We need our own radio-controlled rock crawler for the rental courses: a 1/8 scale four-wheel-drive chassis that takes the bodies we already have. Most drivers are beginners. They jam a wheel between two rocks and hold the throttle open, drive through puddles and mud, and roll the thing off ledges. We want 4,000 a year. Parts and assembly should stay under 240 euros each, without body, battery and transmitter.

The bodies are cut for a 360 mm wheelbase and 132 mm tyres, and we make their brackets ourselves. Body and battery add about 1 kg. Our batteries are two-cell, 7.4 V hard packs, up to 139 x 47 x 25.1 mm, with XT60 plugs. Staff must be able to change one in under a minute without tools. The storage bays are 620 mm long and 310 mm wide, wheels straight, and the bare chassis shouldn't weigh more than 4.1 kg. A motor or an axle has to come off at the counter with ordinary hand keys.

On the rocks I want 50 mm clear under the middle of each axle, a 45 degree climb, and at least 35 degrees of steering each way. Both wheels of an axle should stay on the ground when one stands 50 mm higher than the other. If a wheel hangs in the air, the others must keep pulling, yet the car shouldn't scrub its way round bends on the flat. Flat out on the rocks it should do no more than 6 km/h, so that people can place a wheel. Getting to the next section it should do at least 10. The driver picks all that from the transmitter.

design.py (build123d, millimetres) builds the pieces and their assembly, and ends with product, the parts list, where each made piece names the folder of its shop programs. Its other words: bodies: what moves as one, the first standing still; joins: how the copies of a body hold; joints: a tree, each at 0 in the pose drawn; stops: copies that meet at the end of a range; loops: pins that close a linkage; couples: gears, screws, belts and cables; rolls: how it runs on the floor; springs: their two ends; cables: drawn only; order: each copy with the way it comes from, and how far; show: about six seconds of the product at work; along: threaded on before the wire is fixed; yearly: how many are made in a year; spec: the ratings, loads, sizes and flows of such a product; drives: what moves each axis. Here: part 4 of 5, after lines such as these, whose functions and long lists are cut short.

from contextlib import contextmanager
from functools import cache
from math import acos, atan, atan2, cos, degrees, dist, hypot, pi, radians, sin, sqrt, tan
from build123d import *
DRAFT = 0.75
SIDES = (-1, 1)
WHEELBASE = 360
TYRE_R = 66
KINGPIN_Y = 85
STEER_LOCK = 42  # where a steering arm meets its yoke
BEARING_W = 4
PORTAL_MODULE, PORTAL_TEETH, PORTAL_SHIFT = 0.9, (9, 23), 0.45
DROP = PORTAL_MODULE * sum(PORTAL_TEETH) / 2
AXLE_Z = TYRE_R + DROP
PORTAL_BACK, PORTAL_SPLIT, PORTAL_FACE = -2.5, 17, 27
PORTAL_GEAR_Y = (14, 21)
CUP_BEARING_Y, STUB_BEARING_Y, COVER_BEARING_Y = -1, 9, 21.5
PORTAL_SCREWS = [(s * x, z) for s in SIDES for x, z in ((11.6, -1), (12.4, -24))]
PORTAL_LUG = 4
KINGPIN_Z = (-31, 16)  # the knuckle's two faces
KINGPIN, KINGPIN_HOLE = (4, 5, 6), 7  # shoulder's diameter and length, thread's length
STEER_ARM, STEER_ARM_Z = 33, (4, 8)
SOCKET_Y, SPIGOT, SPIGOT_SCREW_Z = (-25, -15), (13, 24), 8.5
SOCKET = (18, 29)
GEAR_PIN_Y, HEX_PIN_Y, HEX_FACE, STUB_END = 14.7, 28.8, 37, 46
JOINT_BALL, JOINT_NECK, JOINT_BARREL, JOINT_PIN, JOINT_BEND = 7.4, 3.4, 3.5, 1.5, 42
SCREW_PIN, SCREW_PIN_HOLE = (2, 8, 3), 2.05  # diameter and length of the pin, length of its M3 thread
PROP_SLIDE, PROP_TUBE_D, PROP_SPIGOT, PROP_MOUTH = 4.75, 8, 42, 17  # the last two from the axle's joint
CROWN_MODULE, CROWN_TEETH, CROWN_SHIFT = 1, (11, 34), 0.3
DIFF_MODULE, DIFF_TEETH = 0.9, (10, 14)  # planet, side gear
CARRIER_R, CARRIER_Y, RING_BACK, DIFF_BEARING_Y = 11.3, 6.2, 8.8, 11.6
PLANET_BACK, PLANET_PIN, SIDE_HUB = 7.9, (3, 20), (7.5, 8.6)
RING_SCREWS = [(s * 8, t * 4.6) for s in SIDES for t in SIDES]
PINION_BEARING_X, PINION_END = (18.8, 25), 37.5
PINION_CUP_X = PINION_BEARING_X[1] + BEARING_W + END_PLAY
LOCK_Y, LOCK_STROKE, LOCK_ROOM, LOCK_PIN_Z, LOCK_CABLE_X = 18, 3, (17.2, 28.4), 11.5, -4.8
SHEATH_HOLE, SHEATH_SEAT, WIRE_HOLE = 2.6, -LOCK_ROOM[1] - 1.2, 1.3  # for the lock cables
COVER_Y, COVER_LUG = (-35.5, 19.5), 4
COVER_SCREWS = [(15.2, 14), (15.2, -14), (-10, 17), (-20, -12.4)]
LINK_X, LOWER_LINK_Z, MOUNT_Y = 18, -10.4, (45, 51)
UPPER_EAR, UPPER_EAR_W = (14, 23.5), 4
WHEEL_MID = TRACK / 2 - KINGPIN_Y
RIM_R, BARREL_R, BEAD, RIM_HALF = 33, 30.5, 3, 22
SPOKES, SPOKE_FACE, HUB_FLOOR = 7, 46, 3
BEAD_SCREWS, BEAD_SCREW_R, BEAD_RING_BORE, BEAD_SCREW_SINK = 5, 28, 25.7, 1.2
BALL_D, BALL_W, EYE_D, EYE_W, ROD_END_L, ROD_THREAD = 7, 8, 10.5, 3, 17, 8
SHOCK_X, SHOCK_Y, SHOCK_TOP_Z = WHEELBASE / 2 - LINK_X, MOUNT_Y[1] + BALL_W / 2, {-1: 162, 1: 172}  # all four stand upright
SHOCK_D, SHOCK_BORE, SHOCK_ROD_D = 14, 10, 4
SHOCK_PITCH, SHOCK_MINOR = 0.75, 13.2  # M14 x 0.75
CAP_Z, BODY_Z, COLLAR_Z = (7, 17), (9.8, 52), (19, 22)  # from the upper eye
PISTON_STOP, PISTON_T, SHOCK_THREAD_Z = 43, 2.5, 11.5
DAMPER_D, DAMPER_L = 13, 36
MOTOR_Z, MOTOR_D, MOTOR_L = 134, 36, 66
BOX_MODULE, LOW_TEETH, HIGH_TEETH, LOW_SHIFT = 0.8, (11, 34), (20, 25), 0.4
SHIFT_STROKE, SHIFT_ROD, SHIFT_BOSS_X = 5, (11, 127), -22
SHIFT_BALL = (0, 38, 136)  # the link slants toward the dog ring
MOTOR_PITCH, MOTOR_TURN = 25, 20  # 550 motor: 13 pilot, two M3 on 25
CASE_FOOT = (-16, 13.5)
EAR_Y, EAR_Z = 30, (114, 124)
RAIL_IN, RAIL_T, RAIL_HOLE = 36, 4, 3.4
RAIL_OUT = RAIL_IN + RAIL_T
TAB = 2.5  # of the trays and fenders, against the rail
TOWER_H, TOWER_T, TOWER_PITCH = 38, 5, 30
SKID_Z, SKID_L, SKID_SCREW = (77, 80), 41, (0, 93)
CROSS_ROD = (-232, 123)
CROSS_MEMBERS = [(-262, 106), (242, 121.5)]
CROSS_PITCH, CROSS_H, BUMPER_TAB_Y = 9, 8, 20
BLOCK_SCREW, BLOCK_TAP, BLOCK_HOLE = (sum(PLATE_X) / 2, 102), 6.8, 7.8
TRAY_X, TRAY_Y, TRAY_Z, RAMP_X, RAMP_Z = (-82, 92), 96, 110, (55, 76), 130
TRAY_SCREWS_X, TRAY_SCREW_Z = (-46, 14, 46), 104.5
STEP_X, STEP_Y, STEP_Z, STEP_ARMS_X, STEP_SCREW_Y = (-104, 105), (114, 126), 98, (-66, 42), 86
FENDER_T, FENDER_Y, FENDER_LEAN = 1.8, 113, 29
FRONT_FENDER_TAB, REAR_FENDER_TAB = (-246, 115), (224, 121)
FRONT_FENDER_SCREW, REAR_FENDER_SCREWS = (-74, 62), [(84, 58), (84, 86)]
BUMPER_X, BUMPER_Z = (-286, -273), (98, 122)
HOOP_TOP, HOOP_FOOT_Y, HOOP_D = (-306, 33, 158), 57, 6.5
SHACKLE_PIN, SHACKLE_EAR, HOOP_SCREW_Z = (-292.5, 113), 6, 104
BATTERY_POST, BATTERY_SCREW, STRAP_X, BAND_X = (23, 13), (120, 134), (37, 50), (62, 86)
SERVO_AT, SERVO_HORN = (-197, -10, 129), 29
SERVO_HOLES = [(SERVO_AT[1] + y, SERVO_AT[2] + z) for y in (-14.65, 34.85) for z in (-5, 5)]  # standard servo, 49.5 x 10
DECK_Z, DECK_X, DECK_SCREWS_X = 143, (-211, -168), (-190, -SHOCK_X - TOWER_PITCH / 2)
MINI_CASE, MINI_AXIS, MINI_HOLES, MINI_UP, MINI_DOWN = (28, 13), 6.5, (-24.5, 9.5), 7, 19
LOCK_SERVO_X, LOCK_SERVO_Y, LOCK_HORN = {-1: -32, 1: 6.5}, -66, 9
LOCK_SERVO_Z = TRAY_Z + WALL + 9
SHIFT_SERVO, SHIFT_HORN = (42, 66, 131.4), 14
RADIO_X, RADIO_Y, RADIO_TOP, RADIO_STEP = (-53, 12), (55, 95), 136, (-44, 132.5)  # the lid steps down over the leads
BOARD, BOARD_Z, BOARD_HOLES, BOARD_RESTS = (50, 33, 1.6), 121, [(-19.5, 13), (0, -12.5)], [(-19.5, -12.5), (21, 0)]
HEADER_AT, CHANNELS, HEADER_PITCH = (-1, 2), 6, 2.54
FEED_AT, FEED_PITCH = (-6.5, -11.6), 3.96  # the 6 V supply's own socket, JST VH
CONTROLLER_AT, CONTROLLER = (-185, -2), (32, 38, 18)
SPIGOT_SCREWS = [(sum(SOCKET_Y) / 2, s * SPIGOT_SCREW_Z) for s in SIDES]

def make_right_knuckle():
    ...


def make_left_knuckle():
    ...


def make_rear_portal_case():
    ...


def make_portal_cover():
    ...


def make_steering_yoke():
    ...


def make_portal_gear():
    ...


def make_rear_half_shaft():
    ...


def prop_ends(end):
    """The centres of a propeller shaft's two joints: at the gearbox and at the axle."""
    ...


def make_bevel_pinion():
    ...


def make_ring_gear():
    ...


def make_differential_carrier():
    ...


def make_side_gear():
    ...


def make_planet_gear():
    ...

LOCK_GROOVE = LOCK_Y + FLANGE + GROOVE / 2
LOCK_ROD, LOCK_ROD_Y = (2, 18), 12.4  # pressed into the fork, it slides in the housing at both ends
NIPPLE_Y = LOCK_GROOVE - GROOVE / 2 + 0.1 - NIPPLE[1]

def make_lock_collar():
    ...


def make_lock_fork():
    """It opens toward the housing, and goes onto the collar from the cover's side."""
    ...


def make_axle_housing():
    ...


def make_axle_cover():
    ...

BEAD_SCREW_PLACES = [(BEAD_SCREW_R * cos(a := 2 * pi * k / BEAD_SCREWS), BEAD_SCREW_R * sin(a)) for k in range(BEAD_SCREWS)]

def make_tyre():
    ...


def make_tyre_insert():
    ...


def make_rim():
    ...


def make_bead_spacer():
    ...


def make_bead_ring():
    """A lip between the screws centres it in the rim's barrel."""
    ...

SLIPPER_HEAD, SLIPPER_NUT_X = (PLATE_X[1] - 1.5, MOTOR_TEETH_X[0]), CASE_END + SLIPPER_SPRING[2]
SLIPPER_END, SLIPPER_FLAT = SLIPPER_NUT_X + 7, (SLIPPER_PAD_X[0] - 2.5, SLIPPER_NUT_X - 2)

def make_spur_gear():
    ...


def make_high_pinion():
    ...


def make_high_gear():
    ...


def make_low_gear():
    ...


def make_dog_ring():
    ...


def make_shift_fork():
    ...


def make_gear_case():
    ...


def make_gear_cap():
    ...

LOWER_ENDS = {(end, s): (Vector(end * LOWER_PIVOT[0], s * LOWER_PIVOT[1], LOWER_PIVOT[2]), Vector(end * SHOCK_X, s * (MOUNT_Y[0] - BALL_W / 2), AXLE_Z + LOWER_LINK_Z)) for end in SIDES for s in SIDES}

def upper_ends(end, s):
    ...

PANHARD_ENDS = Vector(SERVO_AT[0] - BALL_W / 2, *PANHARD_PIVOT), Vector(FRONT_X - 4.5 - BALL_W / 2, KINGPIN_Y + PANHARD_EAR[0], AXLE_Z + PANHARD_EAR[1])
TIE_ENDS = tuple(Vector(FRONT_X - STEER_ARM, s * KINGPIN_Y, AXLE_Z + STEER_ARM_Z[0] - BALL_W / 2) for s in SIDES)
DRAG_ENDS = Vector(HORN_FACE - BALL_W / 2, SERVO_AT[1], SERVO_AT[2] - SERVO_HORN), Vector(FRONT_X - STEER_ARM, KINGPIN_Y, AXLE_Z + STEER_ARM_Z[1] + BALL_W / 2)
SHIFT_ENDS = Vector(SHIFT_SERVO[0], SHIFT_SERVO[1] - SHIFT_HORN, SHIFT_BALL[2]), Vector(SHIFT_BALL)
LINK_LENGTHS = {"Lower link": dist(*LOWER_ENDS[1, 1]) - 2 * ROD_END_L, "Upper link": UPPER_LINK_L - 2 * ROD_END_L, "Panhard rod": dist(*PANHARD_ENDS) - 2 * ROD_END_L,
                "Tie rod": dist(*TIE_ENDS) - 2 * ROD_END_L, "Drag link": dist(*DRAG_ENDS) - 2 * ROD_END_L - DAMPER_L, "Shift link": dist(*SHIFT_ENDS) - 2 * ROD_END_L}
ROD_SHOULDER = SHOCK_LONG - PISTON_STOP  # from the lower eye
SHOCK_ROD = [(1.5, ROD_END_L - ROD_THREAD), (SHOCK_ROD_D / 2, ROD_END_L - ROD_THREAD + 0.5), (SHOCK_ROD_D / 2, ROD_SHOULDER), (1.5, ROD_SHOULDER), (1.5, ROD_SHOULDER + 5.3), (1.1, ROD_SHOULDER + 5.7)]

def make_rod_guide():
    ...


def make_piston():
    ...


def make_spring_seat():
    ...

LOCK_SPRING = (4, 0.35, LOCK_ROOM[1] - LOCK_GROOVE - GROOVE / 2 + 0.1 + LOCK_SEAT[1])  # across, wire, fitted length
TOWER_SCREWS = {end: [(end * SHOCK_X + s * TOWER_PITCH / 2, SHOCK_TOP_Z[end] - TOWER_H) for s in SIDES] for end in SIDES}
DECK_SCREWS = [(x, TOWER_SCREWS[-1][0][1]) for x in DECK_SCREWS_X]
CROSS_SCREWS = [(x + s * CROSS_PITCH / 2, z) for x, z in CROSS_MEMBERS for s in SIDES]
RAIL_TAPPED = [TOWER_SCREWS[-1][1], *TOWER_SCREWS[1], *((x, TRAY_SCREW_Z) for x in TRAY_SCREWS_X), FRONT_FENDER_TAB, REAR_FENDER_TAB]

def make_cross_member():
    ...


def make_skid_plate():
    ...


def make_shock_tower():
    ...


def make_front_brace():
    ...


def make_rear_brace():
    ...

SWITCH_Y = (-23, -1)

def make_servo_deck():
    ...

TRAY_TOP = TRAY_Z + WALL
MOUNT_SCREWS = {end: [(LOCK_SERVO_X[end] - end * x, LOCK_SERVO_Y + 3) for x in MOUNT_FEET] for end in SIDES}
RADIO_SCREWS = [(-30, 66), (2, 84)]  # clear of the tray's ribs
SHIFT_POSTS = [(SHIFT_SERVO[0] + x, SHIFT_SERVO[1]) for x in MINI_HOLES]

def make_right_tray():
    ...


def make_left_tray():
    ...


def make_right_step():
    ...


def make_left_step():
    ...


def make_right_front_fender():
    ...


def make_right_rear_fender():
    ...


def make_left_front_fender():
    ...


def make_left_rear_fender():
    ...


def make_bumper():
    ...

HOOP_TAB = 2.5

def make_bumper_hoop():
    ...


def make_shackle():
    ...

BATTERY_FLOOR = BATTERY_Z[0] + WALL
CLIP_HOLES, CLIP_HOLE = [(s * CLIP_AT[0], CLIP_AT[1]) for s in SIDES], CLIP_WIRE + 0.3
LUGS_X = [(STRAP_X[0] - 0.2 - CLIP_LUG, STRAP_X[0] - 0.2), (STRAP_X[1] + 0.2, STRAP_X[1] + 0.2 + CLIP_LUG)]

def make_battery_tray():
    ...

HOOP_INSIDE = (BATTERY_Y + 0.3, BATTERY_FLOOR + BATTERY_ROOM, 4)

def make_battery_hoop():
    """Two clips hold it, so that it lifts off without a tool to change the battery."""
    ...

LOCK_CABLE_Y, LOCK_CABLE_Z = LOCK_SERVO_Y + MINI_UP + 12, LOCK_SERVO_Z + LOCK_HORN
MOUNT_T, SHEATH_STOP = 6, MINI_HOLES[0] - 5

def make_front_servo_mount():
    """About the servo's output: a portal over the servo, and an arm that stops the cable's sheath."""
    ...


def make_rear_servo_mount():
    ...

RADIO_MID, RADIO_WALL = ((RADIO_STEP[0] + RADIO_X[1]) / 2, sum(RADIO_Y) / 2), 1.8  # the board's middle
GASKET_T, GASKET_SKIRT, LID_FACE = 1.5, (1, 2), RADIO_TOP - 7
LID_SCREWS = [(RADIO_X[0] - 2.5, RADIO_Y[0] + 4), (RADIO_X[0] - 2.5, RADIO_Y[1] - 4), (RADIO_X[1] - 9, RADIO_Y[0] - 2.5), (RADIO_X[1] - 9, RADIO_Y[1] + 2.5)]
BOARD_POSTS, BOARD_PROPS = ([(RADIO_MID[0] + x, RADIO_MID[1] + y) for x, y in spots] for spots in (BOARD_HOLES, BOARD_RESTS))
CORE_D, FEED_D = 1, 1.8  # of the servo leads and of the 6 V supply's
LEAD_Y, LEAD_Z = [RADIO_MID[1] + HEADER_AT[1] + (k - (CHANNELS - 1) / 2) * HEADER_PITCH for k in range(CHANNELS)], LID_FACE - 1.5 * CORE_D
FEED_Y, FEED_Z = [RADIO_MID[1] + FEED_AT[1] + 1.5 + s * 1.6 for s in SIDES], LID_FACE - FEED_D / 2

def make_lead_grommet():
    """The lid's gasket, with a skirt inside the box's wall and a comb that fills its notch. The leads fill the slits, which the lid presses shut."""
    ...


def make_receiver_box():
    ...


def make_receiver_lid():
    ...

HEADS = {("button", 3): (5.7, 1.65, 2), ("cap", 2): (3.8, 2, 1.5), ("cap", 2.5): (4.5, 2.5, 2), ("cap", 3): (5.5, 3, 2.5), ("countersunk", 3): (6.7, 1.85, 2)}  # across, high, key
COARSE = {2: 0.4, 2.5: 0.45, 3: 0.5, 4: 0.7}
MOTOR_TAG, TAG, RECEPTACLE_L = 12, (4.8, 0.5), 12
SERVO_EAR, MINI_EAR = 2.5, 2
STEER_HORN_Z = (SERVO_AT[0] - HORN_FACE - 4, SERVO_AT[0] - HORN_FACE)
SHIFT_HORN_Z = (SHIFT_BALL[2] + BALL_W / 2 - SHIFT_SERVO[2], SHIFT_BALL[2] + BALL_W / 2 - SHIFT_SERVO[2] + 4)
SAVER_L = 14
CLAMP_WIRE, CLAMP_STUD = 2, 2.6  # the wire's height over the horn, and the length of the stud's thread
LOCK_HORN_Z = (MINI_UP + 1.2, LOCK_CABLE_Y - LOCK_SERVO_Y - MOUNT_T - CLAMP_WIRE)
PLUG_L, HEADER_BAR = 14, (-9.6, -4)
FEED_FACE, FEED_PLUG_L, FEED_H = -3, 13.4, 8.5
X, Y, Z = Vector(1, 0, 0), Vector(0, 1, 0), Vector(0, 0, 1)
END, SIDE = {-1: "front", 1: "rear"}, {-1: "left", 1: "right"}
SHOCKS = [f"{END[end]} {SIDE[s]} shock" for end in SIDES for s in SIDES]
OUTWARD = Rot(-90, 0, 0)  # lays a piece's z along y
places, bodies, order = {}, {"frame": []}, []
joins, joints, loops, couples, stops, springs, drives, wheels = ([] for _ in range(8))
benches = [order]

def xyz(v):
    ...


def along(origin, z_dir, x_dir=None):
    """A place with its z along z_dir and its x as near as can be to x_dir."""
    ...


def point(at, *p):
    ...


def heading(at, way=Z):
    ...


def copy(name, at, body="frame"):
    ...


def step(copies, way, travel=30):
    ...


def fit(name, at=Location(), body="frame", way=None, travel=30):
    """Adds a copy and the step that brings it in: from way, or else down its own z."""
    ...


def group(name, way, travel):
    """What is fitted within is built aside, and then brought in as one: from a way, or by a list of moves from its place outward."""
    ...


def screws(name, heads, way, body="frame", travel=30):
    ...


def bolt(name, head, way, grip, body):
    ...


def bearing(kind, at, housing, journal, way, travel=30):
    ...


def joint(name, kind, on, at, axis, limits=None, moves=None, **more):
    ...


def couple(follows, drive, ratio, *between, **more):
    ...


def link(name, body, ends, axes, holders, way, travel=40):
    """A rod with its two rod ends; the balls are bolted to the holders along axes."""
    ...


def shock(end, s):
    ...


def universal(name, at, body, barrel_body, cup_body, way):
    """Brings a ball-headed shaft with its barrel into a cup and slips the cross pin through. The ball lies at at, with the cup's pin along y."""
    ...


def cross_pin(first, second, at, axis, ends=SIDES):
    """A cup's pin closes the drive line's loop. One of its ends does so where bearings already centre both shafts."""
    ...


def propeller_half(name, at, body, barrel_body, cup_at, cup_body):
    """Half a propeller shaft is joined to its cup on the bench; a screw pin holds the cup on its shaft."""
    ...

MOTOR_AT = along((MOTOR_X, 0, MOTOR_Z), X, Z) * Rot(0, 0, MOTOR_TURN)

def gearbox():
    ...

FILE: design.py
def portal(end, s):
    """The portal on the vehicle's side s, with its half shaft."""
    name, axle, front = f"{END[end]} {SIDE[s]}", f"{END[end]} axle", end < 0
    at = Pos(end * WHEELBASE / 2, s * KINGPIN_Y, AXLE_Z) * Rot(0, 0, 90 - 90 * s)
    upper, lower, out = at * OUTWARD, at * Pos(0, 0, -DROP) * OUTWARD, Y * s
    half_shaft, gear_body, wheel_body = name + " half shaft", name + " portal pinion", name + " wheel"
    case = name + " knuckle" if front else axle
    spigot_screws = [point(at, SOCKET[0] / 2 * s * end, *place) for place in SPIGOT_SCREWS]
    if front:
        bearing("MR105", upper * Pos(0, 0, SOCKET_Y[1] - BEARING_W), axle, half_shaft, out)
        yoke = fit("Steering yoke", at, axle, out)
        screws("Forming screw M3x18", spigot_screws, X * end, axle)
    with group(name + " portal", out, 100):
        housing = fit(f"{SIDE[s].title()} knuckle", Pos(at.position), case) if front else fit("Rear portal case", at, case)
        with group(half_shaft, out, 110):
            pinion = fit("Portal pinion", upper, gear_body)
            if front:
                universal("Front half shaft", upper, half_shaft, name + " barrel", gear_body, -out)
            else:
                fit("Rear half shaft", upper, half_shaft, -out)
                fit("Cross pin", Pos(at.position), gear_body)
            bearing("6700", upper * Pos(0, 0, CUP_BEARING_Y), case, gear_body, -out, 90)
        bearing("MR115", lower * Pos(0, 0, STUB_BEARING_Y), case, wheel_body, out)
        with group(name + " stub axle", out, 30):
            fit("Stub axle", lower, wheel_body)
            fit("Dowel 2x10", along(point(lower, 0, 5, GEAR_PIN_Y), Z), wheel_body)
            wheel_gear = fit("Portal gear", lower, wheel_body)
        with group(name + " portal cover", out, 30):
            fit("Portal cover", at, case)
            bearing("695", upper * Pos(0, 0, COVER_BEARING_Y), case, gear_body, -out)
            bearing("695", lower * Pos(0, 0, COVER_BEARING_Y), case, wheel_body, -out)
        screws("Forming screw M2.5x12", [point(at, x, PORTAL_SPLIT + PORTAL_LUG, z) for x, z in PORTAL_SCREWS], out, case)
        fit("Dowel 2x10", along(point(lower, 0, 5, HEX_PIN_Y), Z), wheel_body)
        fit("Wheel hexagon", lower, wheel_body)
    if front:
        screws("Kingpin", [point(at, 0, 0, KINGPIN_Z[0])], -Z, case)
        screws("Kingpin", [point(at, 0, 0, KINGPIN_Z[1])], Z, case)
        joint(name + " steering", "hinge", axle, at.position, Z, [-STEER_LOCK, STEER_LOCK], case)
        stops.append({"joint": name + " steering", "at": s * STEER_LOCK, "between": [housing, yoke]})
        joint(name + " barrel", "hinge", half_shaft, at.position, X, [-JOINT_BEND, JOINT_BEND])
    else:
        screws("Forming screw M3x18", spigot_screws, X * end, axle)
    joint(gear_body, "hinge", case, point(upper, 0, 0, PORTAL_GEAR_Y[0]), Y)
    joint(wheel_body, "hinge", case, point(lower, 0, 0, PORTAL_GEAR_Y[0]), Y)
    cross_pin(name + " barrel" if front else half_shaft, gear_body, at.position, Z, (1,))
    couple(wheel_body, gear_body, -PORTAL_TEETH[0] / PORTAL_TEETH[1], wheel_gear, pinion)


def axle_place(end):
    return Pos(end * WHEELBASE / 2, 0, AXLE_Z) * Rot(0, 0, 90 + 90 * end)


def solid_axle(end):
    name, at = END[end], axle_place(end)
    axle, carrier, drive, lock, prop = (f"{name} {word}" for word in ("axle", "carrier", "pinion", "lock", "propeller"))
    halves = {side: at * Rot(0, 0, 90 - 90 * side) * OUTWARD for side in SIDES}
    shafts = {side: f"{name} {SIDE[-end * side]} half shaft" for side in SIDES}
    nose, back, (near, far) = at * Rot(0, 90, 0), X * end, prop_ends(end)
    housing = fit("Axle housing", at, axle)
    bearing("695", nose * Pos(0, 0, PINION_BEARING_X[0]), axle, drive, back, 50)
    bearing("695", nose * Pos(0, 0, PINION_BEARING_X[1]), axle, drive, -back)
    pinion = fit("Bevel pinion", nose, drive, back, 60)
    spigot = along(far, far - near, Z)
    propeller_half("Propeller spigot", spigot, prop + " spigot", prop + " lower barrel", nose * Pos(0, 0, PINION_CUP_X), drive)
    with group(name + " differential", back, 40):
        fit("Differential carrier", halves[-1], carrier)
        sides = {-1: fit("Side gear", halves[-1], shafts[-1], heading(halves[1]))}
        with group(name + " planets", heading(halves[1]), 30):
            fit("Dowel 3x20", at * Pos(0, 0, -PLANET_PIN[1] / 2), carrier)
            planets = [fit("Planet gear", at * Rot(90 - 90 * k, 0, 0), f"{name} {word} planet") for k, word in ((1, "upper"), (-1, "lower"))]
        sides[1] = fit("Side gear", halves[1], shafts[1])
        ring = fit("Ring gear", halves[1], carrier)
        screws("Cap screw M2x8", [point(halves[1], *place, RING_BACK) for place in RING_SCREWS], heading(halves[1]), carrier)
        for half in halves.values():
            bearing("6700", half * Pos(0, 0, DIFF_BEARING_Y), axle, carrier, heading(half))
    collar = copy("Lock collar", halves[-1] * Pos(0, 0, LOCK_GROOVE), lock + " collar")
    benches[-1].append({"put": [collar], "path": [xyz(heading(halves[-1]) * LOCK_STROKE), xyz(back * 30)]})
    for side in SIDES:  # the half shafts go in while the collar is in view
        portal(end, -end * side)
    slide = at * Rot(90, 0, 0) * Pos(0, LOCK_PIN_Z, 0)
    with group(lock, back, 40):
        fork = fit("Lock fork", at * Rot(90, 0, 0) * Pos(0, 0, LOCK_GROOVE), lock)
        joins.append([fit("Dowel 2x18", slide * Pos(0, 0, LOCK_ROD_Y), lock), fork, "press"])
        fit("Wire nipple", slide * Pos(LOCK_CABLE_X, 0, NIPPLE_Y), lock, Z)
        spring = fit("Lock spring", slide * Pos(0, 0, LOCK_ROOM[1] - LOCK_SPRING[2]), axle)
    cover = fit("Axle cover", at, axle, back)
    screws("Forming screw M2.5x12", [point(at, -COVER_LUG, *place) for place in COVER_SCREWS], back, axle)
    joint(prop + " spigot", "slide", prop + " sleeve", far, heading(spigot), [-PROP_SLIDE, PROP_SPIGOT - PROP_MOUTH], comes_out=True)  # it pulls apart when the axle is taken off
    joint(prop + " lower barrel", "hinge", prop + " spigot", far, heading(spigot, X), [-JOINT_BEND, JOINT_BEND])
    cross_pin(prop + " lower barrel", drive, far, Y)
    joint(drive, "hinge", axle, point(nose, 0, 0, PINION_BEARING_X[1]), X)
    joint(carrier, "hinge", axle, at.position, Y)
    joint(name + " differential", "hinge", carrier, at.position, Y, moves=shafts[-1], after={lock: LOCK_STROKE})
    joint(shafts[1], "hinge", carrier, at.position, Y)
    for planet, k, word in zip(planets, (1, -1), ("upper", "lower")):
        joint(f"{name} {word} planet", "hinge", carrier, point(at, 0, 0, k * PLANET_BACK), Z * k)
        couple(f"{name} {word} planet", name + " differential", -end * DIFF_TEETH[1] / DIFF_TEETH[0], planet, sides[-1])
    couple(shafts[1], name + " upper planet", end * DIFF_TEETH[0] / DIFF_TEETH[1], sides[1], planets[0])
    couple(carrier, drive, -CROWN_TEETH[0] / CROWN_TEETH[1], ring, pinion)
    joint(lock, "slide", axle, point(slide, 0, 0, LOCK_GROOVE), heading(slide), [0, LOCK_STROKE])
    joint(lock + " collar", "slide", shafts[-1], point(halves[-1], 0, 0, LOCK_GROOVE), heading(slide), [0, LOCK_STROKE])
    couple(lock + " collar", lock, 1, collar, fork)
    stops.extend({"joint": lock, "at": value, "between": [fork, half]} for value, half in ((0, housing), (LOCK_STROKE, cover)))
    springs.append({"copy": spring, "from": [lock, xyz(point(slide, 0, 0, LOCK_ROOM[1] - LOCK_SPRING[2]))], "to": [axle, xyz(point(slide, 0, 0, LOCK_ROOM[1]))]})


def suspension(end):
    name, axle, (near, far) = END[end], f"{END[end]} axle", prop_ends(end)
    uppers = SIDES if end > 0 else (1,)  # a panhard rod holds the front axle sideways
    for s in SIDES:
        ends = LOWER_ENDS[end, s]
        link("Lower link", f"{name} {SIDE[s]} lower link", ends, (Y, Y), ("frame", axle), X * end - Z * 0.2)
        screws("Forming screw M3x22", [(ends[0].X, s * RAIL_OUT, ends[0].Z)], Y * s)
    for s in uppers:
        ends = upper_ends(end, s)
        link("Upper link", f"{name} {SIDE[s]} upper link", ends, (Y, Y), ("frame", axle), X * end - Z * 0.2)
        bolt("Button screw M3x16", Vector(ends[0].X, s * RAIL_OUT, ends[0].Z), Y * s, RAIL_T + BALL_W, "frame")
    with group(axle, far - near, 35):
        solid_axle(end)
    for s in SIDES:
        screws("Forming screw M3x20", [LOWER_ENDS[end, s][1] + Y * s * (MOUNT_Y[1] - MOUNT_Y[0] + BALL_W / 2)], Y * s, axle)
    bolt("Button screw M3x25" if end > 0 else "Button screw M3x16", upper_ends(end, 1)[1] + Y * BALL_W / 2, Y, UPPER_EAR_W + BALL_W * len(uppers), axle)


def steering():
    knuckles = [f"front {SIDE[s]} knuckle" for s in SIDES]
    link("Panhard rod", "panhard rod", PANHARD_ENDS, (X, X), ("frame", "front axle"), [(PANHARD_ENDS[0] - PANHARD_ENDS[1]) * 0.7, X * -4.8, Y * -100])
    for ball, body in zip(PANHARD_ENDS, ("frame", "front axle")):
        screws("Forming screw M3x14", [ball - X * BALL_W / 2], -X, body)
    link("Tie rod", "tie rod", TIE_ENDS, (Z, Z), knuckles, -X)
    link("Drag link", "drag link", DRAG_ENDS, (X, Z), ("steering horn", knuckles[1]), -X, 15)
    screws("Button screw M3x12", [DRAG_ENDS[0] - X * BALL_W / 2], -X, "steering horn")
    arm = STEER_ARM_Z[1] - STEER_ARM_Z[0]
    bolt("Button screw M3x16", TIE_ENDS[0] + Z * (BALL_W / 2 + arm), Z, arm + BALL_W, knuckles[0])
    bolt("Button screw M3x25", DRAG_ENDS[1] + Z * BALL_W / 2, Z, arm + 2 * BALL_W, knuckles[1])


def wheel(end, s):
    body = f"{END[end]} {SIDE[s]} wheel"
    at = Pos(end * WHEELBASE / 2, s * KINGPIN_Y, TYRE_R) * Rot(0, 0, 90 - 90 * s) * OUTWARD * Pos(0, 0, WHEEL_MID)
    with group(body, Y * s, 50):
        tyre = fit("Tyre", at, body)
        fit("Tyre insert", at, body, travel=50)
        fit("Bead spacer", at, body, travel=50)
        fit("Rim", at, body, travel=50)
        fit("Bead ring", at, body, -Y * s)
        screws("Forming screw M2x12", [point(at, *place, BEAD_SCREW_SINK - RIM_HALF) for place in BEAD_SCREW_PLACES], -Y * s, body)
    if end > 0:
        wheels.append([body, tyre])
    fit("Lock nut M4", at * Pos(0, 0, HEX_FACE + HUB_FLOOR - WHEEL_MID), body)


# ---- frame and what it carries


def servo(case, horn, at, horn_way, body, limits, rating, way):
    pair = step([copy(case, at), copy(horn, along(at.position, heading(at), horn_way), body)], way, 40)
    joint(body, "hinge", "frame", point(at, 0, 0, MINI_UP), heading(at), limits)
    drives.append({"joint": body, "by": pair, **rating})
    return pair


STEERING_RATING, MINI_RATING = {"rated": 1.1, "peak": 3.2, "speed": 460}, {"rated": 0.11, "peak": 0.32, "speed": 500}
STEERING_SWING = [-55, 43]  # gives 40 degrees of lock each way
LOCK_SWING = round(degrees(LOCK_STROKE / LOCK_HORN), 1)


def shift_swing():
    """The horn's turn that moves the shift arm through its stroke."""
    x, y = SHIFT_SERVO[0] - SHIFT_BALL[0] + SHIFT_STROKE, SHIFT_SERVO[1] - SHIFT_BALL[1]
    return round(degrees(atan2(x, y) - acos((SHIFT_HORN**2 + x**2 + y**2 - dist(*SHIFT_ENDS) ** 2) / (2 * SHIFT_HORN * hypot(x, y)))), 1)


SHIFT_SWING = shift_swing()


def rail_screws(name, centres, s, stand_off=0):
    screws(name, [(x, s * (RAIL_OUT + stand_off), z) for x, z in centres], Y * s)


def ladder():
    fit("Skid plate")
    with group("gearbox", Z, 60):
        gearbox()
    screws("Countersunk screw M3x10", [(CASE_FOOT[0], s * CASE_FOOT[1], SKID_Z[0]) for s in SIDES], -Z)
    for s in SIDES:
        fit("Motor block", Pos(BLOCK_SCREW[0], 0, 0) * Rot(0, 0, 90 - 90 * s), way=Y * s)
    screws("Button screw M3x16", [(BLOCK_SCREW[0], s * EAR_Y, EAR_Z[1]) for s in SIDES], Z)
    for s in SIDES[::-1]:
        fit("Rail", along((0, s * (RAIL_IN + RAIL_T / 2) + RAIL_T / 2, 0), -Y, X), way=Y * s)
        if s > 0:
            fit("Cross rod", along((CROSS_ROD[0], 0, CROSS_ROD[1]), -Y))
            step([copy("Cross member", Pos(x, 0, z)) for x, z in CROSS_MEMBERS], -Y)
            with group("servo deck", Z, 50):
                fit("Servo deck")
                servo("Steering servo", "Steering horn", along(SERVO_AT, -X, -Y), -Z, "steering horn", STEERING_SWING, STEERING_RATING, -X)
                screws("Forming screw M3x10", [(SERVO_AT[0] - SERVO_EAR, *place) for place in SERVO_HOLES], -X)
            fit("Battery tray")
            screws("Countersunk screw M3x10", [(BATTERY_POST[0], t * BATTERY_POST[1], BATTERY_FLOOR) for t in SIDES], Z)
            with group("battery hoop", Z, 30):
                hoop = fit("Battery hoop")
                joins.append([fit("Battery pad", along((sum(STRAP_X) / 2, 0, HOOP_INSIDE[1]), -Z, Y)), hoop, "glue"])  # it is self-adhesive
            for t, (y, z) in zip(SIDES, CLIP_HOLES):
                joins.append([fit("Body clip", along((sum(LUGS_X[0]) / 2, y, z), Z * t, X), way=-X, travel=24), "Battery tray-1", "snap"])
        rail_screws("Forming screw M3x10", [SKID_SCREW, BATTERY_SCREW, DECK_SCREWS[0], *CROSS_SCREWS], s)
        rail_screws("Button screw M3x10", [CROSS_ROD, BLOCK_SCREW], s)


def towers(end):
    top = Vector(end * SHOCK_X, 0, SHOCK_TOP_Z[end])
    for s in SIDES:
        fit("Shock tower", along(top + Y * s * RAIL_OUT, Y * s, -X * s))
        rail_screws("Button screw M3x10", [place for place in TOWER_SCREWS[end] if place in RAIL_TAPPED], s, TOWER_T)
        if end < 0:
            rail_screws("Forming screw M3x16", DECK_SCREWS[1:], s, TOWER_T)
    fit(f"{END[end].title()} brace", Pos(top))
    for s in SIDES:
        shock(end, s)


def lock_servo(end):
    at = Pos(LOCK_SERVO_X[end], LOCK_SERVO_Y, LOCK_SERVO_Z)
    ears, name = along(point(at, 0, MOUNT_T, 0), Y, -X * end), f"{END[end]} lock"
    pivot = along(point(ears, 0, 0, LOCK_HORN_Z[1]) + Z * LOCK_HORN, Y, Z * end)
    with group(name + " servo", Z, 30):
        fit(f"{END[end].title()} servo mount", at)
        servo("Mini servo", "Lock horn", ears, Z, name + " horn", sorted((0, -end * LOCK_SWING)), MINI_RATING, Y)
        screws("Forming screw M2x8", [point(ears, x, 0, MINI_EAR) for x in MINI_HOLES], Y)
        step([copy("Wire clamp", pivot, name + " clamp"), copy("Clamp stud", pivot, name + " horn")], Y)
    screws("Forming screw M3x10", [(*place, TRAY_Z) for place in MOUNT_SCREWS[end]], -Z)
    joint(name + " clamp", "hinge", name + " horn", point(pivot, 0, 0, CLAMP_WIRE), Y)
    couples.append({"follows": name + " clamp", "drive": name + " horn", "ratio": -1, "cable": True})  # the wire holds it level as the horn turns
    couples.append({"follows": name, "drive": name + " horn", "ratio": -end * LOCK_STROKE / LOCK_SWING, "cable": True})


BOARD_AT = Pos(*RADIO_MID, BOARD_Z)
FEED = BOARD_AT * Pos(*FEED_AT, BOARD[2])
PLUGS = [Vector(RADIO_MID[0] + HEADER_AT[0] + HEADER_BAR[0], y, BOARD_Z + BOARD[2] + 0.8) for y in LEAD_Y]


def receiver():
    fit("Receiver box")
    screws("Forming screw M3x8", [(*place, TRAY_Z) for place in RADIO_SCREWS], -Z)
    with group("receiver", Z, 30):
        board = fit("Receiver board", BOARD_AT)
        sockets = [fit("Servo header", BOARD_AT * Pos(*HEADER_AT, BOARD[2])), fit("Feed socket", FEED)]
    joins.extend([socket, board, "solder"] for socket in sockets)
    screws("Forming screw M2x6", [(*place, BOARD_Z + BOARD[2]) for place in BOARD_POSTS], Z)
    fit("Lead grommet")


def wiring():
    """With every unit in its place, the leads are plugged in and laid into the comb, and the lid goes on."""
    for name, at, socket, pull in [*(("Servo plug", Pos(at), "Servo header-1", 5) for at in PLUGS), ("Feed plug", FEED, "Feed socket-1", 8)]:
        plug = copy(name, at)
        order.append({"put": [plug], "path": [[-pull, 0, 0], [0, 0, 30]]})
        joins.append([plug, socket, "press"])  # the plugs hold by their spring contacts, which are not drawn
    fit("Receiver lid")
    screws("Forming screw M2x8", [(*place, LID_FACE + 2.5) for place in LID_SCREWS], Z)


def tray(s):
    side = SIDE[s].title()
    fit(f"{side} front fender", way=Z, travel=70)
    rail_screws("Button screw M3x6", [FRONT_FENDER_TAB], s, TAB)
    with group(SIDE[s] + " tray", Y * s, 60):
        fit(f"{side} tray")
        if s < 0:
            for end in SIDES:
                lock_servo(end)
        else:
            receiver()
            joins.append([fit("Battery plug", Pos(BATTERY_PLUG_AT) * Rot(90, 0, 0), way=Z), "Right tray-1", "rests"])  # on its leads, until a battery is plugged in
    rail_screws("Button screw M3x6", [(x, TRAY_SCREW_Z) for x in TRAY_SCREWS_X], s, TAB)
    screws("Forming cap screw M3x10", [(FRONT_FENDER_SCREW[0], s * FRONT_FENDER_SCREW[1], TRAY_TOP)], Z)
    fit(f"{side} rear fender", way=Z, travel=70)
    screws("Forming cap screw M3x10", [(x, s * y, RAMP_Z + FENDER_T) for x, y in REAR_FENDER_SCREWS], Z)
    rail_screws("Button screw M3x6", [REAR_FENDER_TAB], s, TAB)
    fit(f"{side} step", way=-Z)
    screws("Forming screw M3x8", [(x, s * STEP_SCREW_Y, TRAY_TOP) for x in STEP_ARMS_X], Z)


def shift_servo():
    ears = Pos(SHIFT_SERVO)
    with group("shift servo", Z, 40):
        servo("Mini servo", "Shift horn", ears, -Y, "shift horn", [-SHIFT_SWING, 0], MINI_RATING, Z)
        link("Shift link", "shift link", SHIFT_ENDS, (Z, Z), ("shift horn", "shift"), -Z)
        screws("Button screw M3x12", [SHIFT_ENDS[0] - Z * BALL_W / 2], -Z, "shift horn")
    screws("Forming screw M2x8", [(*place, SHIFT_SERVO[2] + MINI_EAR) for place in SHIFT_POSTS], Z)
    screws("Button screw M3x12", [SHIFT_ENDS[1] + Z * BALL_W / 2], Z, "shift")


def bumper():
    with group("bumper", -X, 40):
        fit("Bumper")
        fit("Bumper hoop", way=-X)
        screws("Forming screw M3x10", [(BUMPER_X[0] - HOOP_TAB, s * HOOP_FOOT_Y, HOOP_SCREW_Z) for s in SIDES], -X)
        for s in SIDES:
            at = Pos(SHACKLE_PIN[0], s * HOOP_FOOT_Y, SHACKLE_PIN[1]) * Rot(0, 0, 90 - 90 * s)
            fit("Shackle", at, way=-X)  # it can be swung on its screw, which nips it on the lug; it has no joint here
            screws("Forming screw M2x12", [point(at, 0, SHACKLE_EAR, 0)], Y * s)
    screws("Forming screw M3x14", [(CROSS_MEMBERS[0][0], s * BUMPER_TAB_Y, BUMPER_Z[0] + 1) for s in SIDES], -Z)


LAMP_PLUG_AT = (CROSS_MEMBERS[1][0] - 4, -4, CROSS_MEMBERS[1][1] + CROSS_H / 2 + HEADER_PITCH / 2 - 0.02)
SWITCH_AT, BATTERY_PLUG_AT = (DECK_X[0], sum(SWITCH_Y) / 2, DECK_Z - 1), (-30, 54.4, TRAY_TOP + 7.8)


def electrics():
    at = Pos(*CONTROLLER_AT, DECK_Z) * Rot(0, DRAFT, 0)
    case, _ = step([copy("Speed controller", at), copy("Heat sink", at * Pos(0, -3, CONTROLLER[2] - 1.5))], Z - X, 30)
    joins.extend([fit("Motor plug", MOTOR_AT * Pos(0, -s * MOTOR_TAG, -MOTOR_L - 0.5), way=-X, travel=8), "Motor-1", "press"] for s in SIDES)
    switch = fit("Power switch", along(SWITCH_AT, -X, Z))
    lamp = fit("Servo plug", Pos(LAMP_PLUG_AT) * Rot(0, 0, 90) * Rot(90, 0, 0), way=Z)
    joins.extend([[case, "Servo deck-1", "glue"], [switch, "Servo deck-1", "glue"]])  # double-sided foam tape, which is not drawn
    joins.append([lamp, "Cross member-2", "rests"])  # it hangs on its lead until a body is plugged in


ladder()
for end in SIDES:
    suspension(end)
steering()
electrics()
for end in SIDES:
    towers(end)
for s in SIDES:
    tray(s)
shift_servo()
wiring()
bumper()
for end in SIDES:
    for s in SIDES:
        wheel(end, s)


# ================================================================ cables

# Supply rails
#   7.4 V, 60 A peak: a two-cell pack in the battery tray (not supplied) > XT60 plug > red and black leads > speed controller > yellow and blue leads with push-on plugs > motor, 18 A when the slipper gives, 50 A for an instant as it starts.
#   The controller limits the current, and cuts off when it is hot, when the cells run low or when the slipper has slipped for 2 s.
#   6 V, 6 A: the controller's regulator > its own red and black feed lead (18 AWG) > 10 A feed plug > receiver board > header, 3 A a channel > steering servo (3 A at stall),
#   three mini servos (0.6 A each), lamp lead (0.1 A) and radio (0.35 A): 5.25 A with all stalled. The throttle lead's thin cores lie in parallel and take under 1 A of it.
#   The power switch carries no load: it enables the controller and its regulator, with a few mA.
#   3.3 V, 0.35 A: the receiver board's regulator > radio module.
# Channels 1 to 6: steering, throttle, range, front lock, rear lock, lamps. Each servo senses its own angle. Braking is electronic; loss of signal or the switch stops the drive.
cables = []


def cable(d, finish, start, way, end):
    """Start and end are (body, point, direction); the points of the way lie on the frame, unless they name a body."""
    between = [(p[0], Vector(p[1])) if isinstance(p[0], str) else ("frame", Vector(p)) for p in way]
    line = [Vector(start[1]), *(p for _, p in between), Vector(end[1])]
    middle = [(body, p, (p - line[k]).normalized() + (line[k + 2] - p).normalized()) for k, (body, p) in enumerate(between)]
    cables.append({"d": d, "finish": finish, "through": [[body, xyz(p), xyz(Vector(direction).normalized())] for body, p, direction in (start, *middle, end)]})


SERVO_CORES, CONTROLLER_CORES = ("brown", "red", "orange"), ("black", "red", "white")  # ground, 6 V, signal


def signal_lead(channel, colours, start, way):
    """A flat lead of three cores, which leaves a unit at start (point, direction) and enters the receiver box from the front."""
    plug = PLUGS[channel] + Vector(-PLUG_L, 0, 1.5 * HEADER_PITCH)
    line = [start[0], *way, (RADIO_X[0] - 9, plug.Y - 0.5, LEAD_Z - 0.3), (RADIO_X[0] - 2, plug.Y, LEAD_Z), (RADIO_X[0] + 4, plug.Y, LEAD_Z)]
    for row, colour in zip((-1, 0, 1), colours):
        first, *rest = (tuple(Vector(p) + Z * row * CORE_D) for p in line)
        cable(CORE_D, colour + " plastic", ("frame", first, start[1]), rest, ("frame", plug + Z * row * HEADER_PITCH, X))

def lock_cable(end, way):
    name, horn = f"{END[end]} lock", Vector(LOCK_SERVO_X[end], LOCK_CABLE_Y, LOCK_CABLE_Z)
    axle, at, stop = f"{END[end]} axle", axle_place(end), horn - X * end * (SHEATH_STOP + 1)
    inward = heading(at, Y)
    near_axle = [(axle, point(at, x, y, LOCK_PIN_Z + z)) for x, y, z in ((22, -44, 2), (6, -48.5, 0.5), (LOCK_CABLE_X + 0.4, -40.5, 0))]
    mouth = (axle, point(at, LOCK_CABLE_X, SHEATH_SEAT, LOCK_PIN_Z))
    way = [stop + X * end * 8, *way, *near_axle]
    cable(2.4, "black rubber", ("frame", stop, X * end), [tuple(p) for p in way], (*mouth, inward))
    cable(0.8, "steel", (name + " horn", horn, X * end), [tuple(p) for p in ((name + " clamp", horn + X * end * SAVER_L), stop, *way, mouth)], (name, point(at, LOCK_CABLE_X, 0.2 - NIPPLE_Y, LOCK_PIN_Z), inward))


POTTING = DECK_Z + CONTROLLER[2] - 1.5
TAGS = [point(MOTOR_AT, 0, -s * MOTOR_TAG, -MOTOR_L - 0.5 - RECEPTACLE_L) for s in SIDES]
cable(3, "red plastic", ("frame", (-181, 12, POTTING), Z), [(-177, 12, 174), (-165, 7, 181), (-152, -6, 182), (-149, -22, 172), (-147, -25, 152), (-148, -23, 131), (-146, -8, 119), (-137, 16, 120), (-112, 31, 129), (-80, 45, 120)],
      ("frame", Vector(BATTERY_PLUG_AT) + (0, -4, -3.6), X))
cable(3, "black rubber", ("frame", (-173.5, 12, POTTING), Z), [(-170, 14, 172), (-159, 15, 180), (-147, 8, 190), (-145, -11, 190), (-145, -25, 174), (-143, -27, 152), (-143, -24, 132), (-142, -9, 122), (-135, 19, 124.5), (-112, 33, 134), (-80, 46, 126)],
      ("frame", Vector(BATTERY_PLUG_AT) + (0, -4, 3.6), X))
cable(3, "yellow plastic", ("frame", (-192, 12, POTTING), Z), [(-191, 15.5, 167.5), (-186, 24, 169.5), (-179, 30, 162), (-171, 26, 152), (-162, 12, 147), (-156, -6, 135)], ("frame", TAGS[0], X))
cable(3, "blue plastic", ("frame", (-186.5, 12, POTTING), Z), [(-185.5, 14, 171), (-182, 23, 176), (-176, 32, 169), (-169, 33, 157), (-162, 25, 147), (-153, 14, 139.5)], ("frame", TAGS[1], X))
for colour, aside in (("red", 0.7), ("black", -0.7)):
    cable(1.3, colour + " plastic", ("frame", (-180, -21, 153 + aside), -Y), [(-185, -28, 150.5 + aside), (-198, -27, 147.5 + aside), (-209, -18 + aside, 151 + aside)], ("frame", (DECK_X[0] - 4, -12 + 3 * aside, DECK_Z + 4.5), -Z))
for s, y, colour in zip(SIDES, FEED_Y, ("black", "red")):
    way = [(-180, 26, 156 + s), (-168, 31, 152 + s), (-150, 33, 146 + s), (-112, 41, 142 + s), (-84, 56 + s, 134), (RADIO_X[0] - 12, y, FEED_Z + 0.8), (RADIO_X[0] - 2, y, FEED_Z), (RADIO_X[0] + 4, y, FEED_Z)]
    cable(FEED_D, colour + " plastic", ("frame", (-183, 17, 157 + s), Y), way, ("frame", point(FEED, FEED_FACE - FEED_PLUG_L, s * FEED_PITCH / 2, 4.5), X))
signal_lead(0, SERVO_CORES, ((SERVO_AT[0] + 23, SERVO_AT[1] - 10.1, SERVO_AT[2]), -Y),
            [(-168, -26, 129), (-157, -20, 128), (-152, 5, 127), (-141, 27, 132), (-112, 42, 135), (-80, 54, 128)])
signal_lead(1, CONTROLLER_CORES, ((-183, -21, 157), -Y), [(-190, -27, 155), (-204, -21, 152), (-208, 2, 148), (-202, 22, 147), (-183, 33, 146), (-166, 34, 145), (-150, 35, 141), (-112, 46, 138), (-80, 58, 129)])
signal_lead(2, SERVO_CORES, (Vector(SHIFT_SERVO) + (MINI_AXIS, -4.2, 5 - MINI_DOWN), X), [(53, 57, 117.5), (47, 51.5, 117), (15, 43, 115), (-10, 38.5, 114), (-50, 39, 114), (-69, 52, 119), (-72, 68, 124)])
for channel, end in ((3, -1), (4, 1)):
    gap, step_aside = sum(LOCK_SERVO_X.values()) / 2, end * 1.1
    signal_lead(channel, SERVO_CORES, ((LOCK_SERVO_X[end] - end * MINI_AXIS, LOCK_SERVO_Y + MOUNT_T + 4 - MINI_DOWN, LOCK_SERVO_Z), -X * end),
                [(gap + step_aside, -68, 127), (gap + step_aside, -54, 129), (2 + step_aside, -40, 127), (8 + step_aside, -22, 113), (8 + step_aside, 18, 111), (-8, 35 + step_aside, 117), (-50, 39 + step_aside, 118),
                 (-73 + step_aside, 54, 121), (-74 + step_aside, 72 + step_aside, 125)])
signal_lead(5, SERVO_CORES, (Vector(LAMP_PLUG_AT) + (4, -PLUG_L, 0), -Y),
            [(246, -22, 134), (249, -4, 142), (238, 8, 153), (220, 11, 146), (190, 24, 142), (155, 32, 147), (120, 32, 144), (88, 32, 137), (58, 37, 126), (20, 40, 121), (-50, 39, 122), (-77, 54, 122), (-77, 76, 125)])
lock_cable(-1, [(-108, -48, 131), (-126, -47, 119), (-134, -45, 103)])
lock_cable(1, [(70, -48, 134), (95, -45, 133), (120, -44, 121), (135, -20, 114), (142, 18, 112)])


# ================================================================ product

NYLON, TOUGH, GEAR_STEEL, SHAFT_STEEL, ALUMINIUM = "PA6-GF30", "PA6", "case-hardening steel 16MnCr5", "alloy steel 42CrMo4", "aluminium 6061-T6"
BLACK, GREY = "#2a2b2e plastic", "#454442 plastic"
MADE = {
    (NYLON, BLACK): ["Right knuckle", "Left knuckle", "Rear portal case", "Portal cover", "Steering yoke", "Axle housing", "Axle cover", "Rim", "Bead ring", "Bead spacer", "Gear case", "Gear cap", "Skid plate", "Cross member",
                     "Shock tower", "Front brace", "Rear brace", "Servo deck", "Right tray", "Left tray", "Battery tray", "Battery hoop", "Front servo mount", "Rear servo mount"],
    (TOUGH, "#3a3c42 plastic"): ["Bumper"],
    (NYLON, "#3a3c42 plastic"): ["Bumper hoop", "Right step", "Left step"],
    ("PP", GREY): ["Right front fender", "Left front fender", "Right rear fender", "Left rear fender"],
    ("ABS", BLACK): ["Receiver box", "Receiver lid"],
    (TOUGH, BLACK): ["Shackle"],
    ("acetal (POM)", BLACK): ["Spur gear", "Piston", "Rod guide", "Spring seat"],
    ("rubber NR", "black rubber"): ["Tyre"],
    ("rubber NBR", "black rubber"): ["Lead grommet"],
    ("foam", "grey foam"): ["Tyre insert", "Battery pad"],
    (GEAR_STEEL, "steel"): ["Portal gear", "Bevel pinion", "Ring gear", "Differential carrier", "Side gear", "Planet gear", "Lock collar", "Lock fork", "High pinion", "High gear", "Low gear", "Dog ring", "Shift fork",
                            "Motor pinion", "Pressure plate"],
    (SHAFT_STEEL, "steel"): ["Rear half shaft", "Slipper shaft", "Layshaft"],
    (SHAFT_STEEL, "blackened steel"): ["Portal pinion", "Stub axle", "Front half shaft", "Joint barrel", "Joint cup", "Propeller spigot", "Front propeller sleeve", "Rear propeller sleeve", "Output shaft"],
    ("stainless steel 303", "stainless steel"): [*LINK_LENGTHS, "Shock rod"],
    (ALUMINIUM, "aluminium"): ["Cross rod", "Shock cap", "Motor mount"],
    (ALUMINIUM, "#55585e anodised aluminium"): ["Rail"],
    (ALUMINIUM, "#6d727a anodised aluminium"): ["Shock body", "Spring collar"],
    ("aluminium A380", "aluminium"): ["Motor plate"],
    ("zinc", "zinc"): ["Wheel hexagon", "Motor block", "Shift arm"],
    ("stainless steel 304", "stainless steel"): ["Front spring", "Rear spring"],
    ("spring steel", "steel"): ["Lock spring", "Slipper spring"],
    ("FR4", "green plastic"): ["Receiver board"],
}
pieces = {name: {"folder": name.lower().replace(" ", "_"), "material": material, "finish": finish} for (material, finish), names in MADE.items() for name in names}


def thread(male, d, start, end, pitch=None):
    """Start and end are points, or places along z."""
    start, end = (list(p) if isinstance(p, tuple) else [0, 0, p] for p in (start, end))
    return {"male": male, "d": d, "pitch": pitch or COARSE[d], "from": start, "to": end}


THREADS = {"Stub axle": [thread(True, 4, HEX_FACE + 0.6, STUB_END)], "Slipper shaft": [thread(True, 4, SLIPPER_NUT_X - 1.4, SLIPPER_END)],
           "Shock rod": [thread(True, 4, ROD_END_L - ROD_THREAD, ROD_END_L), thread(True, 3, ROD_SHOULDER + 1.5, SHOCK_ROD[-1][1])],
           "Shock body": [thread(True, SHOCK_D, SHOCK_THREAD_Z, BODY_Z[1], SHOCK_PITCH)], "Shock cap": [thread(False, SHOCK_D, SHOCK_THREAD_Z, CAP_Z[1], SHOCK_PITCH)], "Spring collar": [thread(False, SHOCK_D, *COLLAR_Z, SHOCK_PITCH)],
           **{name: [thread(True, 4, -ROD_THREAD, -1.4), thread(True, 4, bare + 1.4, bare + ROD_THREAD)] for name, bare in LINK_LENGTHS.items()}}
for name, threads in THREADS.items():
    pieces[name]["threads"] = threads

FORMING = {"Forming screw M2x6": ("cap", 2, 6), "Forming screw M2x8": ("cap", 2, 8), "Forming screw M2x12": ("cap", 2, 12), "Forming screw M2.5x12": ("cap", 2.5, 12), "Forming cap screw M3x10": ("cap", 3, 10),
           "Countersunk screw M3x10": ("countersunk", 3, 10), **{f"Forming screw M3x{length}": ("button", 3, length) for length in (8, 10, 14, 16, 18, 20, 22, 25)}}
for name, (head, d, length) in FORMING.items():
    pieces[name] = {"bought": f"thread-forming screw M{d} x {length}, {head} head with hexagon socket", "material": "steel", "finish": "blackened steel",
                    "threads": [thread(True, d, -HEADS[head, d][1] * (head == "countersunk"), -length, -COARSE[d])]}
# Screws and set screws in tapped metal, and the pistons' nuts, go in with medium thread-locking compound.
STANDARD = {"Cap screw M2x8": "ISO4762 M2x8", "Cap screw M2.5x8": "ISO4762 M2.5x8", "Cap screw M2.5x12": "ISO4762 M2.5x12", "Countersunk screw M3x6": "ISO10642 M3x6", "Set screw M3x3": "ISO4026 M3x3",
            **{f"Button screw M3x{length}": f"ISO7380 M3x{length}" for length in (6, 10, 12, 16, 25)}}
pieces |= {name: {"bought": size, "finish": "blackened steel"} for name, size in STANDARD.items()}
pieces |= {name: {"bought": size} for name, size in {"Nut M3": "ISO4032 M3", "Lock nut M3": "ISO10511 M3", "Lock nut M4": "ISO10511 M4", "Rod seal": "ORING 4x1.5", "Cap seal": "ORING 10x1",
                                                     "Washer M4": "ISO7089 M4", "Dowel 2x18": "ISO2338 2x18", "Dowel 3x60": "ISO2338 3x60"}.items()}


def unit(bought, parts):
    """The parts of one bought unit, each as (material, finish, grams, threads...)."""
    for name, (material, finish, grams, *threads) in parts.items():
        pieces[name] = {"bought": bought, "material": material, "finish": finish, "grams": grams, **({"threads": threads} if threads else {})}


unit("ball bearing MR105-2RS, 5 x 10 x 4", {"Bearing MR105 outer ring": ("bearing steel", "steel", 0.8), "Bearing MR105 inner ring": ("bearing steel", "steel", 0.4)})
unit("ball bearing MR115-2RS, 5 x 11 x 4", {"Bearing MR115 outer ring": ("bearing steel", "steel", 1.1), "Bearing MR115 inner ring": ("bearing steel", "steel", 0.4)})
unit("ball bearing 695-2RS, 5 x 13 x 4", {"Bearing 695 outer ring": ("bearing steel", "steel", 1.8), "Bearing 695 inner ring": ("bearing steel", "steel", 0.5)})
unit("ball bearing 6700-2RS, 10 x 15 x 4", {"Bearing 6700 outer ring": ("bearing steel", "steel", 1.3), "Bearing 6700 inner ring": ("bearing steel", "steel", 0.7)})
unit("hardened dowel pin 2 m6 x 10, steel, ISO 8734", {"Dowel 2x10": ("hardened steel, 60 HRC", "ground steel", 0.25)})
unit("hardened dowel pin 3 m6 x 20, steel, ISO 8734", {"Dowel 3x20": ("hardened steel, 60 HRC", "ground steel", 1.1)})
unit("round wire snap ring DIN 7993 B8, in a bore 8, wire 0.8", {"Snap ring": ("spring steel", "steel", 0.09)})
unit("model car body clip (R-clip), wire 1.2, 32 long", {"Body clip": ("spring steel", "zinc steel", 0.5)})
unit("spring steel retaining band for a drive shaft's cross pin, 10 x 2.4 x 0.4", {"Pin band": ("spring steel", "blackened steel", 0.24)})
for name in ("Snap ring", "Body clip", "Pin band"):
    pieces[name]["flexible"] = True
unit("swaged nipple 2.5 x 2 of a sheathed control wire 0.8", {"Wire nipple": ("brass", "brass", 0.07)})
unit("sprung clamp (servo saver) for a control wire 0.8, swivelling on its M2 stud; it gives 4 mm from 10 N",
     {"Wire clamp": ("brass", "brass", 1.1), "Clamp stud": ("stainless steel", "stainless steel", 0.5, thread(True, 2, 0, -CLAMP_STUD))})
unit("needle roller 1.5 x 9.8, DIN 5402, hardened", {"Cross pin": ("bearing steel, 60 HRC", "ground steel", 0.14)})
unit("screw pin M3 x 11 with a 2 mm pin, hardened, thread lock", {"Screw pin": ("hardened steel", "blackened steel", 0.33, thread(True, 3, 0, -SCREW_PIN[2]))})
unit("slipper clutch friction washer 10.8 x 18 x 1, oil-proof lining", {"Slipper lining": ("phenolic friction lining", "brown plastic", 0.3)})
unit("rubber blanking plug for a hole of 11", {"Cap plug": ("rubber NBR", "black rubber", 0.3)})
unit("shoulder screw 4 x 5, M3 thread-forming", {"Kingpin": ("steel", "blackened steel", 1.3, thread(True, 3, 0, -KINGPIN[2], -0.5))})
unit("model car rod end M4 with 7 mm pivot ball", {"Rod end": ("PA6", BLACK, 0.5, thread(False, 4, ROD_END_L, ROD_END_L - ROD_THREAD - 1)), "Pivot ball": ("steel", "steel", 1.1)})
unit("spherical plain bearing 3 x 9.5 with 7 mm pivot ball", {"Ball race": ("brass", "brass", 0.9), "Shock ball": ("steel", "steel", 1.1)})
unit("model car steering damper (servo saver) 13 x 36, M4", {"Steering damper": ("aluminium", "black paint", 9, thread(True, 4, DAMPER_L, DAMPER_L + ROD_THREAD)), "Damper collar": ("aluminium", "aluminium", 2, thread(False, 4, 0, 6))})
unit("brushed DC motor 550, 21 turns, 7.4 V, 12000 rpm, 0.3 N m at stall, suppressed by capacitors", {"Motor": ("steel", "#3b3c40 paint", 228, *(thread(False, 3, (0, s * MOTOR_PITCH / 2, 0), (0, s * MOTOR_PITCH / 2, -4)) for s in SIDES)), "Motor shaft": ("steel", "steel", 1.3)})
unit("hobby servo standard 65 g, waterproof, metal gears, 6 V, 3.2 N m, with 29 mm horn",
     {"Steering servo": ("PA6-GF30", BLACK, 62), "Steering horn": ("aluminium", "black paint", 4, thread(False, 3, *((SERVO_HORN, 0, z) for z in STEER_HORN_Z)))})
unit("hobby servo mini 17 g, waterproof, metal gears, 6 V, 0.32 N m, with plain horn or sprung saver horn",
     {"Mini servo": ("PA6-GF30", BLACK, 16), "Lock horn": ("aluminium", "black paint", 1, thread(False, 2, *((LOCK_HORN, 0, z) for z in LOCK_HORN_Z))), "Shift horn": ("PA6-GF30", BLACK, 3, thread(False, 3, *((SHIFT_HORN, 0, z) for z in SHIFT_HORN_Z)))})
unit("brushed speed controller 60 A, 7.4 V, waterproof, with 6 V 6 A switching regulator on a lead of its own, current limit, jam cut-off (after 2 s above 14 A in the motor, for 30 s and until the throttle is let go), low-voltage cut-off for lithium cells and thermal cut-out", {"Speed controller": ("ABS", BLACK, 36), "Heat sink": ("aluminium", "#d3262a paint", 9)})
unit("waterproof slide switch 6 V 1 A", {"Power switch": ("ABS", BLACK, 2)})
unit("battery plug XT60, 60 A", {"Battery plug": ("PA6", BLACK, 3.5)})
unit("shrouded pin header 3 x 6, 2.54 mm pitch, angled, 3 A", {"Servo header": ("PBT-GF30", BLACK, 1.6)})
unit("angled header JST VH, 2-pole, 3.96 mm pitch, 10 A", {"Feed socket": ("PA6", "white plastic", 0.6)})
unit("latching plug JST VH, 2-pole, 3.96 mm pitch, 10 A", {"Feed plug": ("PA6", "white plastic", 0.7)})
unit("insulated push-on receptacle 4.8 x 0.5, 20 A", {"Motor plug": ("brass", BLACK, 0.7)})
unit("keyed servo plug 3-pole, 2.54 mm pitch, 3 A", {"Servo plug": ("PBT-GF30", BLACK, 0.3)})

DOGS_ALIGN = 120 / (HIGH_TEETH[0] / HIGH_TEETH[1] * LOW_TEETH[1] / LOW_TEETH[0] - 1)  # the output's turn after which high range can be taken


INPUTS = ["output", "steering horn", *SHOCKS]
for one in joints:
    if one["name"] in INPUTS:
        one["after"] = {other: 0 for other in INPUTS if other != one["name"]}


def stance(*travels):
    return dict(zip(SHOCKS, travels))


show = [{"move": {"output": -6 * DOGS_ALIGN, "steering horn": 0, **stance(0, 0, 0, 0)}, "seconds": 1, "steady": True},
        {"move": {"output": -12 * DOGS_ALIGN, "steering horn": STEERING_SWING[1], **stance(9, -18, -8, 19)}, "seconds": 1.5},
        {"move": {"output": -18 * DOGS_ALIGN, "steering horn": STEERING_SWING[0] + 3, **stance(-18, 9, 19, -8)}, "seconds": 1.5},
        {"move": {"steering horn": 0, **stance(0, 0, 0, 0)}, "seconds": 0.8},
        {"move": {"shift horn": -SHIFT_SWING, "front lock horn": LOCK_SWING, "rear lock horn": -LOCK_SWING}, "seconds": 0.8}]

if __name__ == "__main__":
    assembly = Compound(children=[
        *[at * make_right_knuckle() for at in places["Right knuckle"]],  # Right knuckle
        *[at * make_left_knuckle() for at in places["Left knuckle"]],  # Left knuckle
        *[at * make_rear_portal_case() for at in places["Rear portal case"]],  # Rear portal case
        *[at * make_portal_cover() for at in places["Portal cover"]],  # Portal cover
        *[at * make_steering_yoke() for at in places["Steering yoke"]],  # Steering yoke
        *[at * make_axle_housing() for at in places["Axle housing"]],  # Axle housing
        *[at * make_axle_cover() for at in places["Axle cover"]],  # Axle cover
        *[at * make_rim() for at in places["Rim"]],  # Rim
        *[at * make_bead_ring() for at in places["Bead ring"]],  # Bead ring
        *[at * make_bead_spacer() for at in places["Bead spacer"]],  # Bead spacer
        *[at * make_gear_case() for at in places["Gear case"]],  # Gear case
        *[at * make_gear_cap() for at in places["Gear cap"]],  # Gear cap
        *[at * make_skid_plate() for at in places["Skid plate"]],  # Skid plate
        *[at * make_cross_member() for at in places["Cross member"]],  # Cross member
        *[at * make_shock_tower() for at in places["Shock tower"]],  # Shock tower
        *[at * make_front_brace() for at in places["Front brace"]],  # Front brace
        *[at * make_rear_brace() for at in places["Rear brace"]],  # Rear brace
        *[at * make_servo_deck() for at in places["Servo deck"]],  # Servo deck
        *[at * make_right_tray() for at in places["Right tray"]],  # Right tray
        *[at * make_left_tray() for at in places["Left tray"]],  # Left tray
        *[at * make_battery_tray() for at in places["Battery tray"]],  # Battery tray
        *[at * make_battery_hoop() for at in places["Battery hoop"]],  # Battery hoop
        *[at * make_front_servo_mount() for at in places["Front servo mount"]],  # Front servo mount
        *[at * make_rear_servo_mount() for at in places["Rear servo mount"]],  # Rear servo mount
        *[at * make_bumper() for at in places["Bumper"]],  # Bumper
        *[at * make_bumper_hoop() for at in places["Bumper hoop"]],  # Bumper hoop
        *[at * make_right_step() for at in places["Right step"]],  # Right step
        *[at * make_left_step() for at in places["Left step"]],  # Left step
        *[at * make_right_front_fender() for at in places["Right front fender"]],  # Right front fender
        *[at * make_left_front_fender() for at in places["Left front fender"]],  # Left front fender
        *[at * make_right_rear_fender() for at in places["Right rear fender"]],  # Right rear fender
        *[at * make_left_rear_fender() for at in places["Left rear fender"]],  # Left rear fender
        *[at * make_receiver_box() for at in places["Receiver box"]],  # Receiver box
        *[at * make_receiver_lid() for at in places["Receiver lid"]],  # Receiver lid
        *[at * make_shackle() for at in places["Shackle"]],  # Shackle
        *[at * make_spur_gear() for at in places["Spur gear"]],  # Spur gear
        *[at * make_piston() for at in places["Piston"]],  # Piston
        *[at * make_rod_guide() for at in places["Rod guide"]],  # Rod guide
        *[at * make_spring_seat() for at in places["Spring seat"]],  # Spring seat
        *[at * make_tyre() for at in places["Tyre"]],  # Tyre
        *[at * make_lead_grommet() for at in places["Lead grommet"]],  # Lead grommet
        *[at * make_tyre_insert() for at in places["Tyre insert"]],  # Tyre insert
        *[at * make_portal_gear() for at in places["Portal gear"]],  # Portal gear
        *[at * make_bevel_pinion() for at in places["Bevel pinion"]],  # Bevel pinion
        *[at * make_ring_gear() for at in places["Ring gear"]],  # Ring gear
        *[at * make_differential_carrier() for at in places["Differential carrier"]],  # Differential carrier
        *[at * make_side_gear() for at in places["Side gear"]],  # Side gear
        *[at * make_planet_gear() for at in places["Planet gear"]],  # Planet gear
        *[at * make_lock_collar() for at in places["Lock collar"]],  # Lock collar
        *[at * make_lock_fork() for at in places["Lock fork"]],  # Lock fork
        *[at * make_high_pinion() for at in places["High pinion"]],  # High pinion
        *[at * make_high_gear() for at in places["High gear"]],  # High gear
        *[at * make_low_gear() for at in places["Low gear"]],  # Low gear
        *[at * make_dog_ring() for at in places["Dog ring"]],  # Dog ring
        *[at * make_shift_fork() for at in places["Shift fork"]],  # Shift fork
        *[at * make_rear_half_shaft() for at in places["Rear half shaft"]],  # Rear half shaft
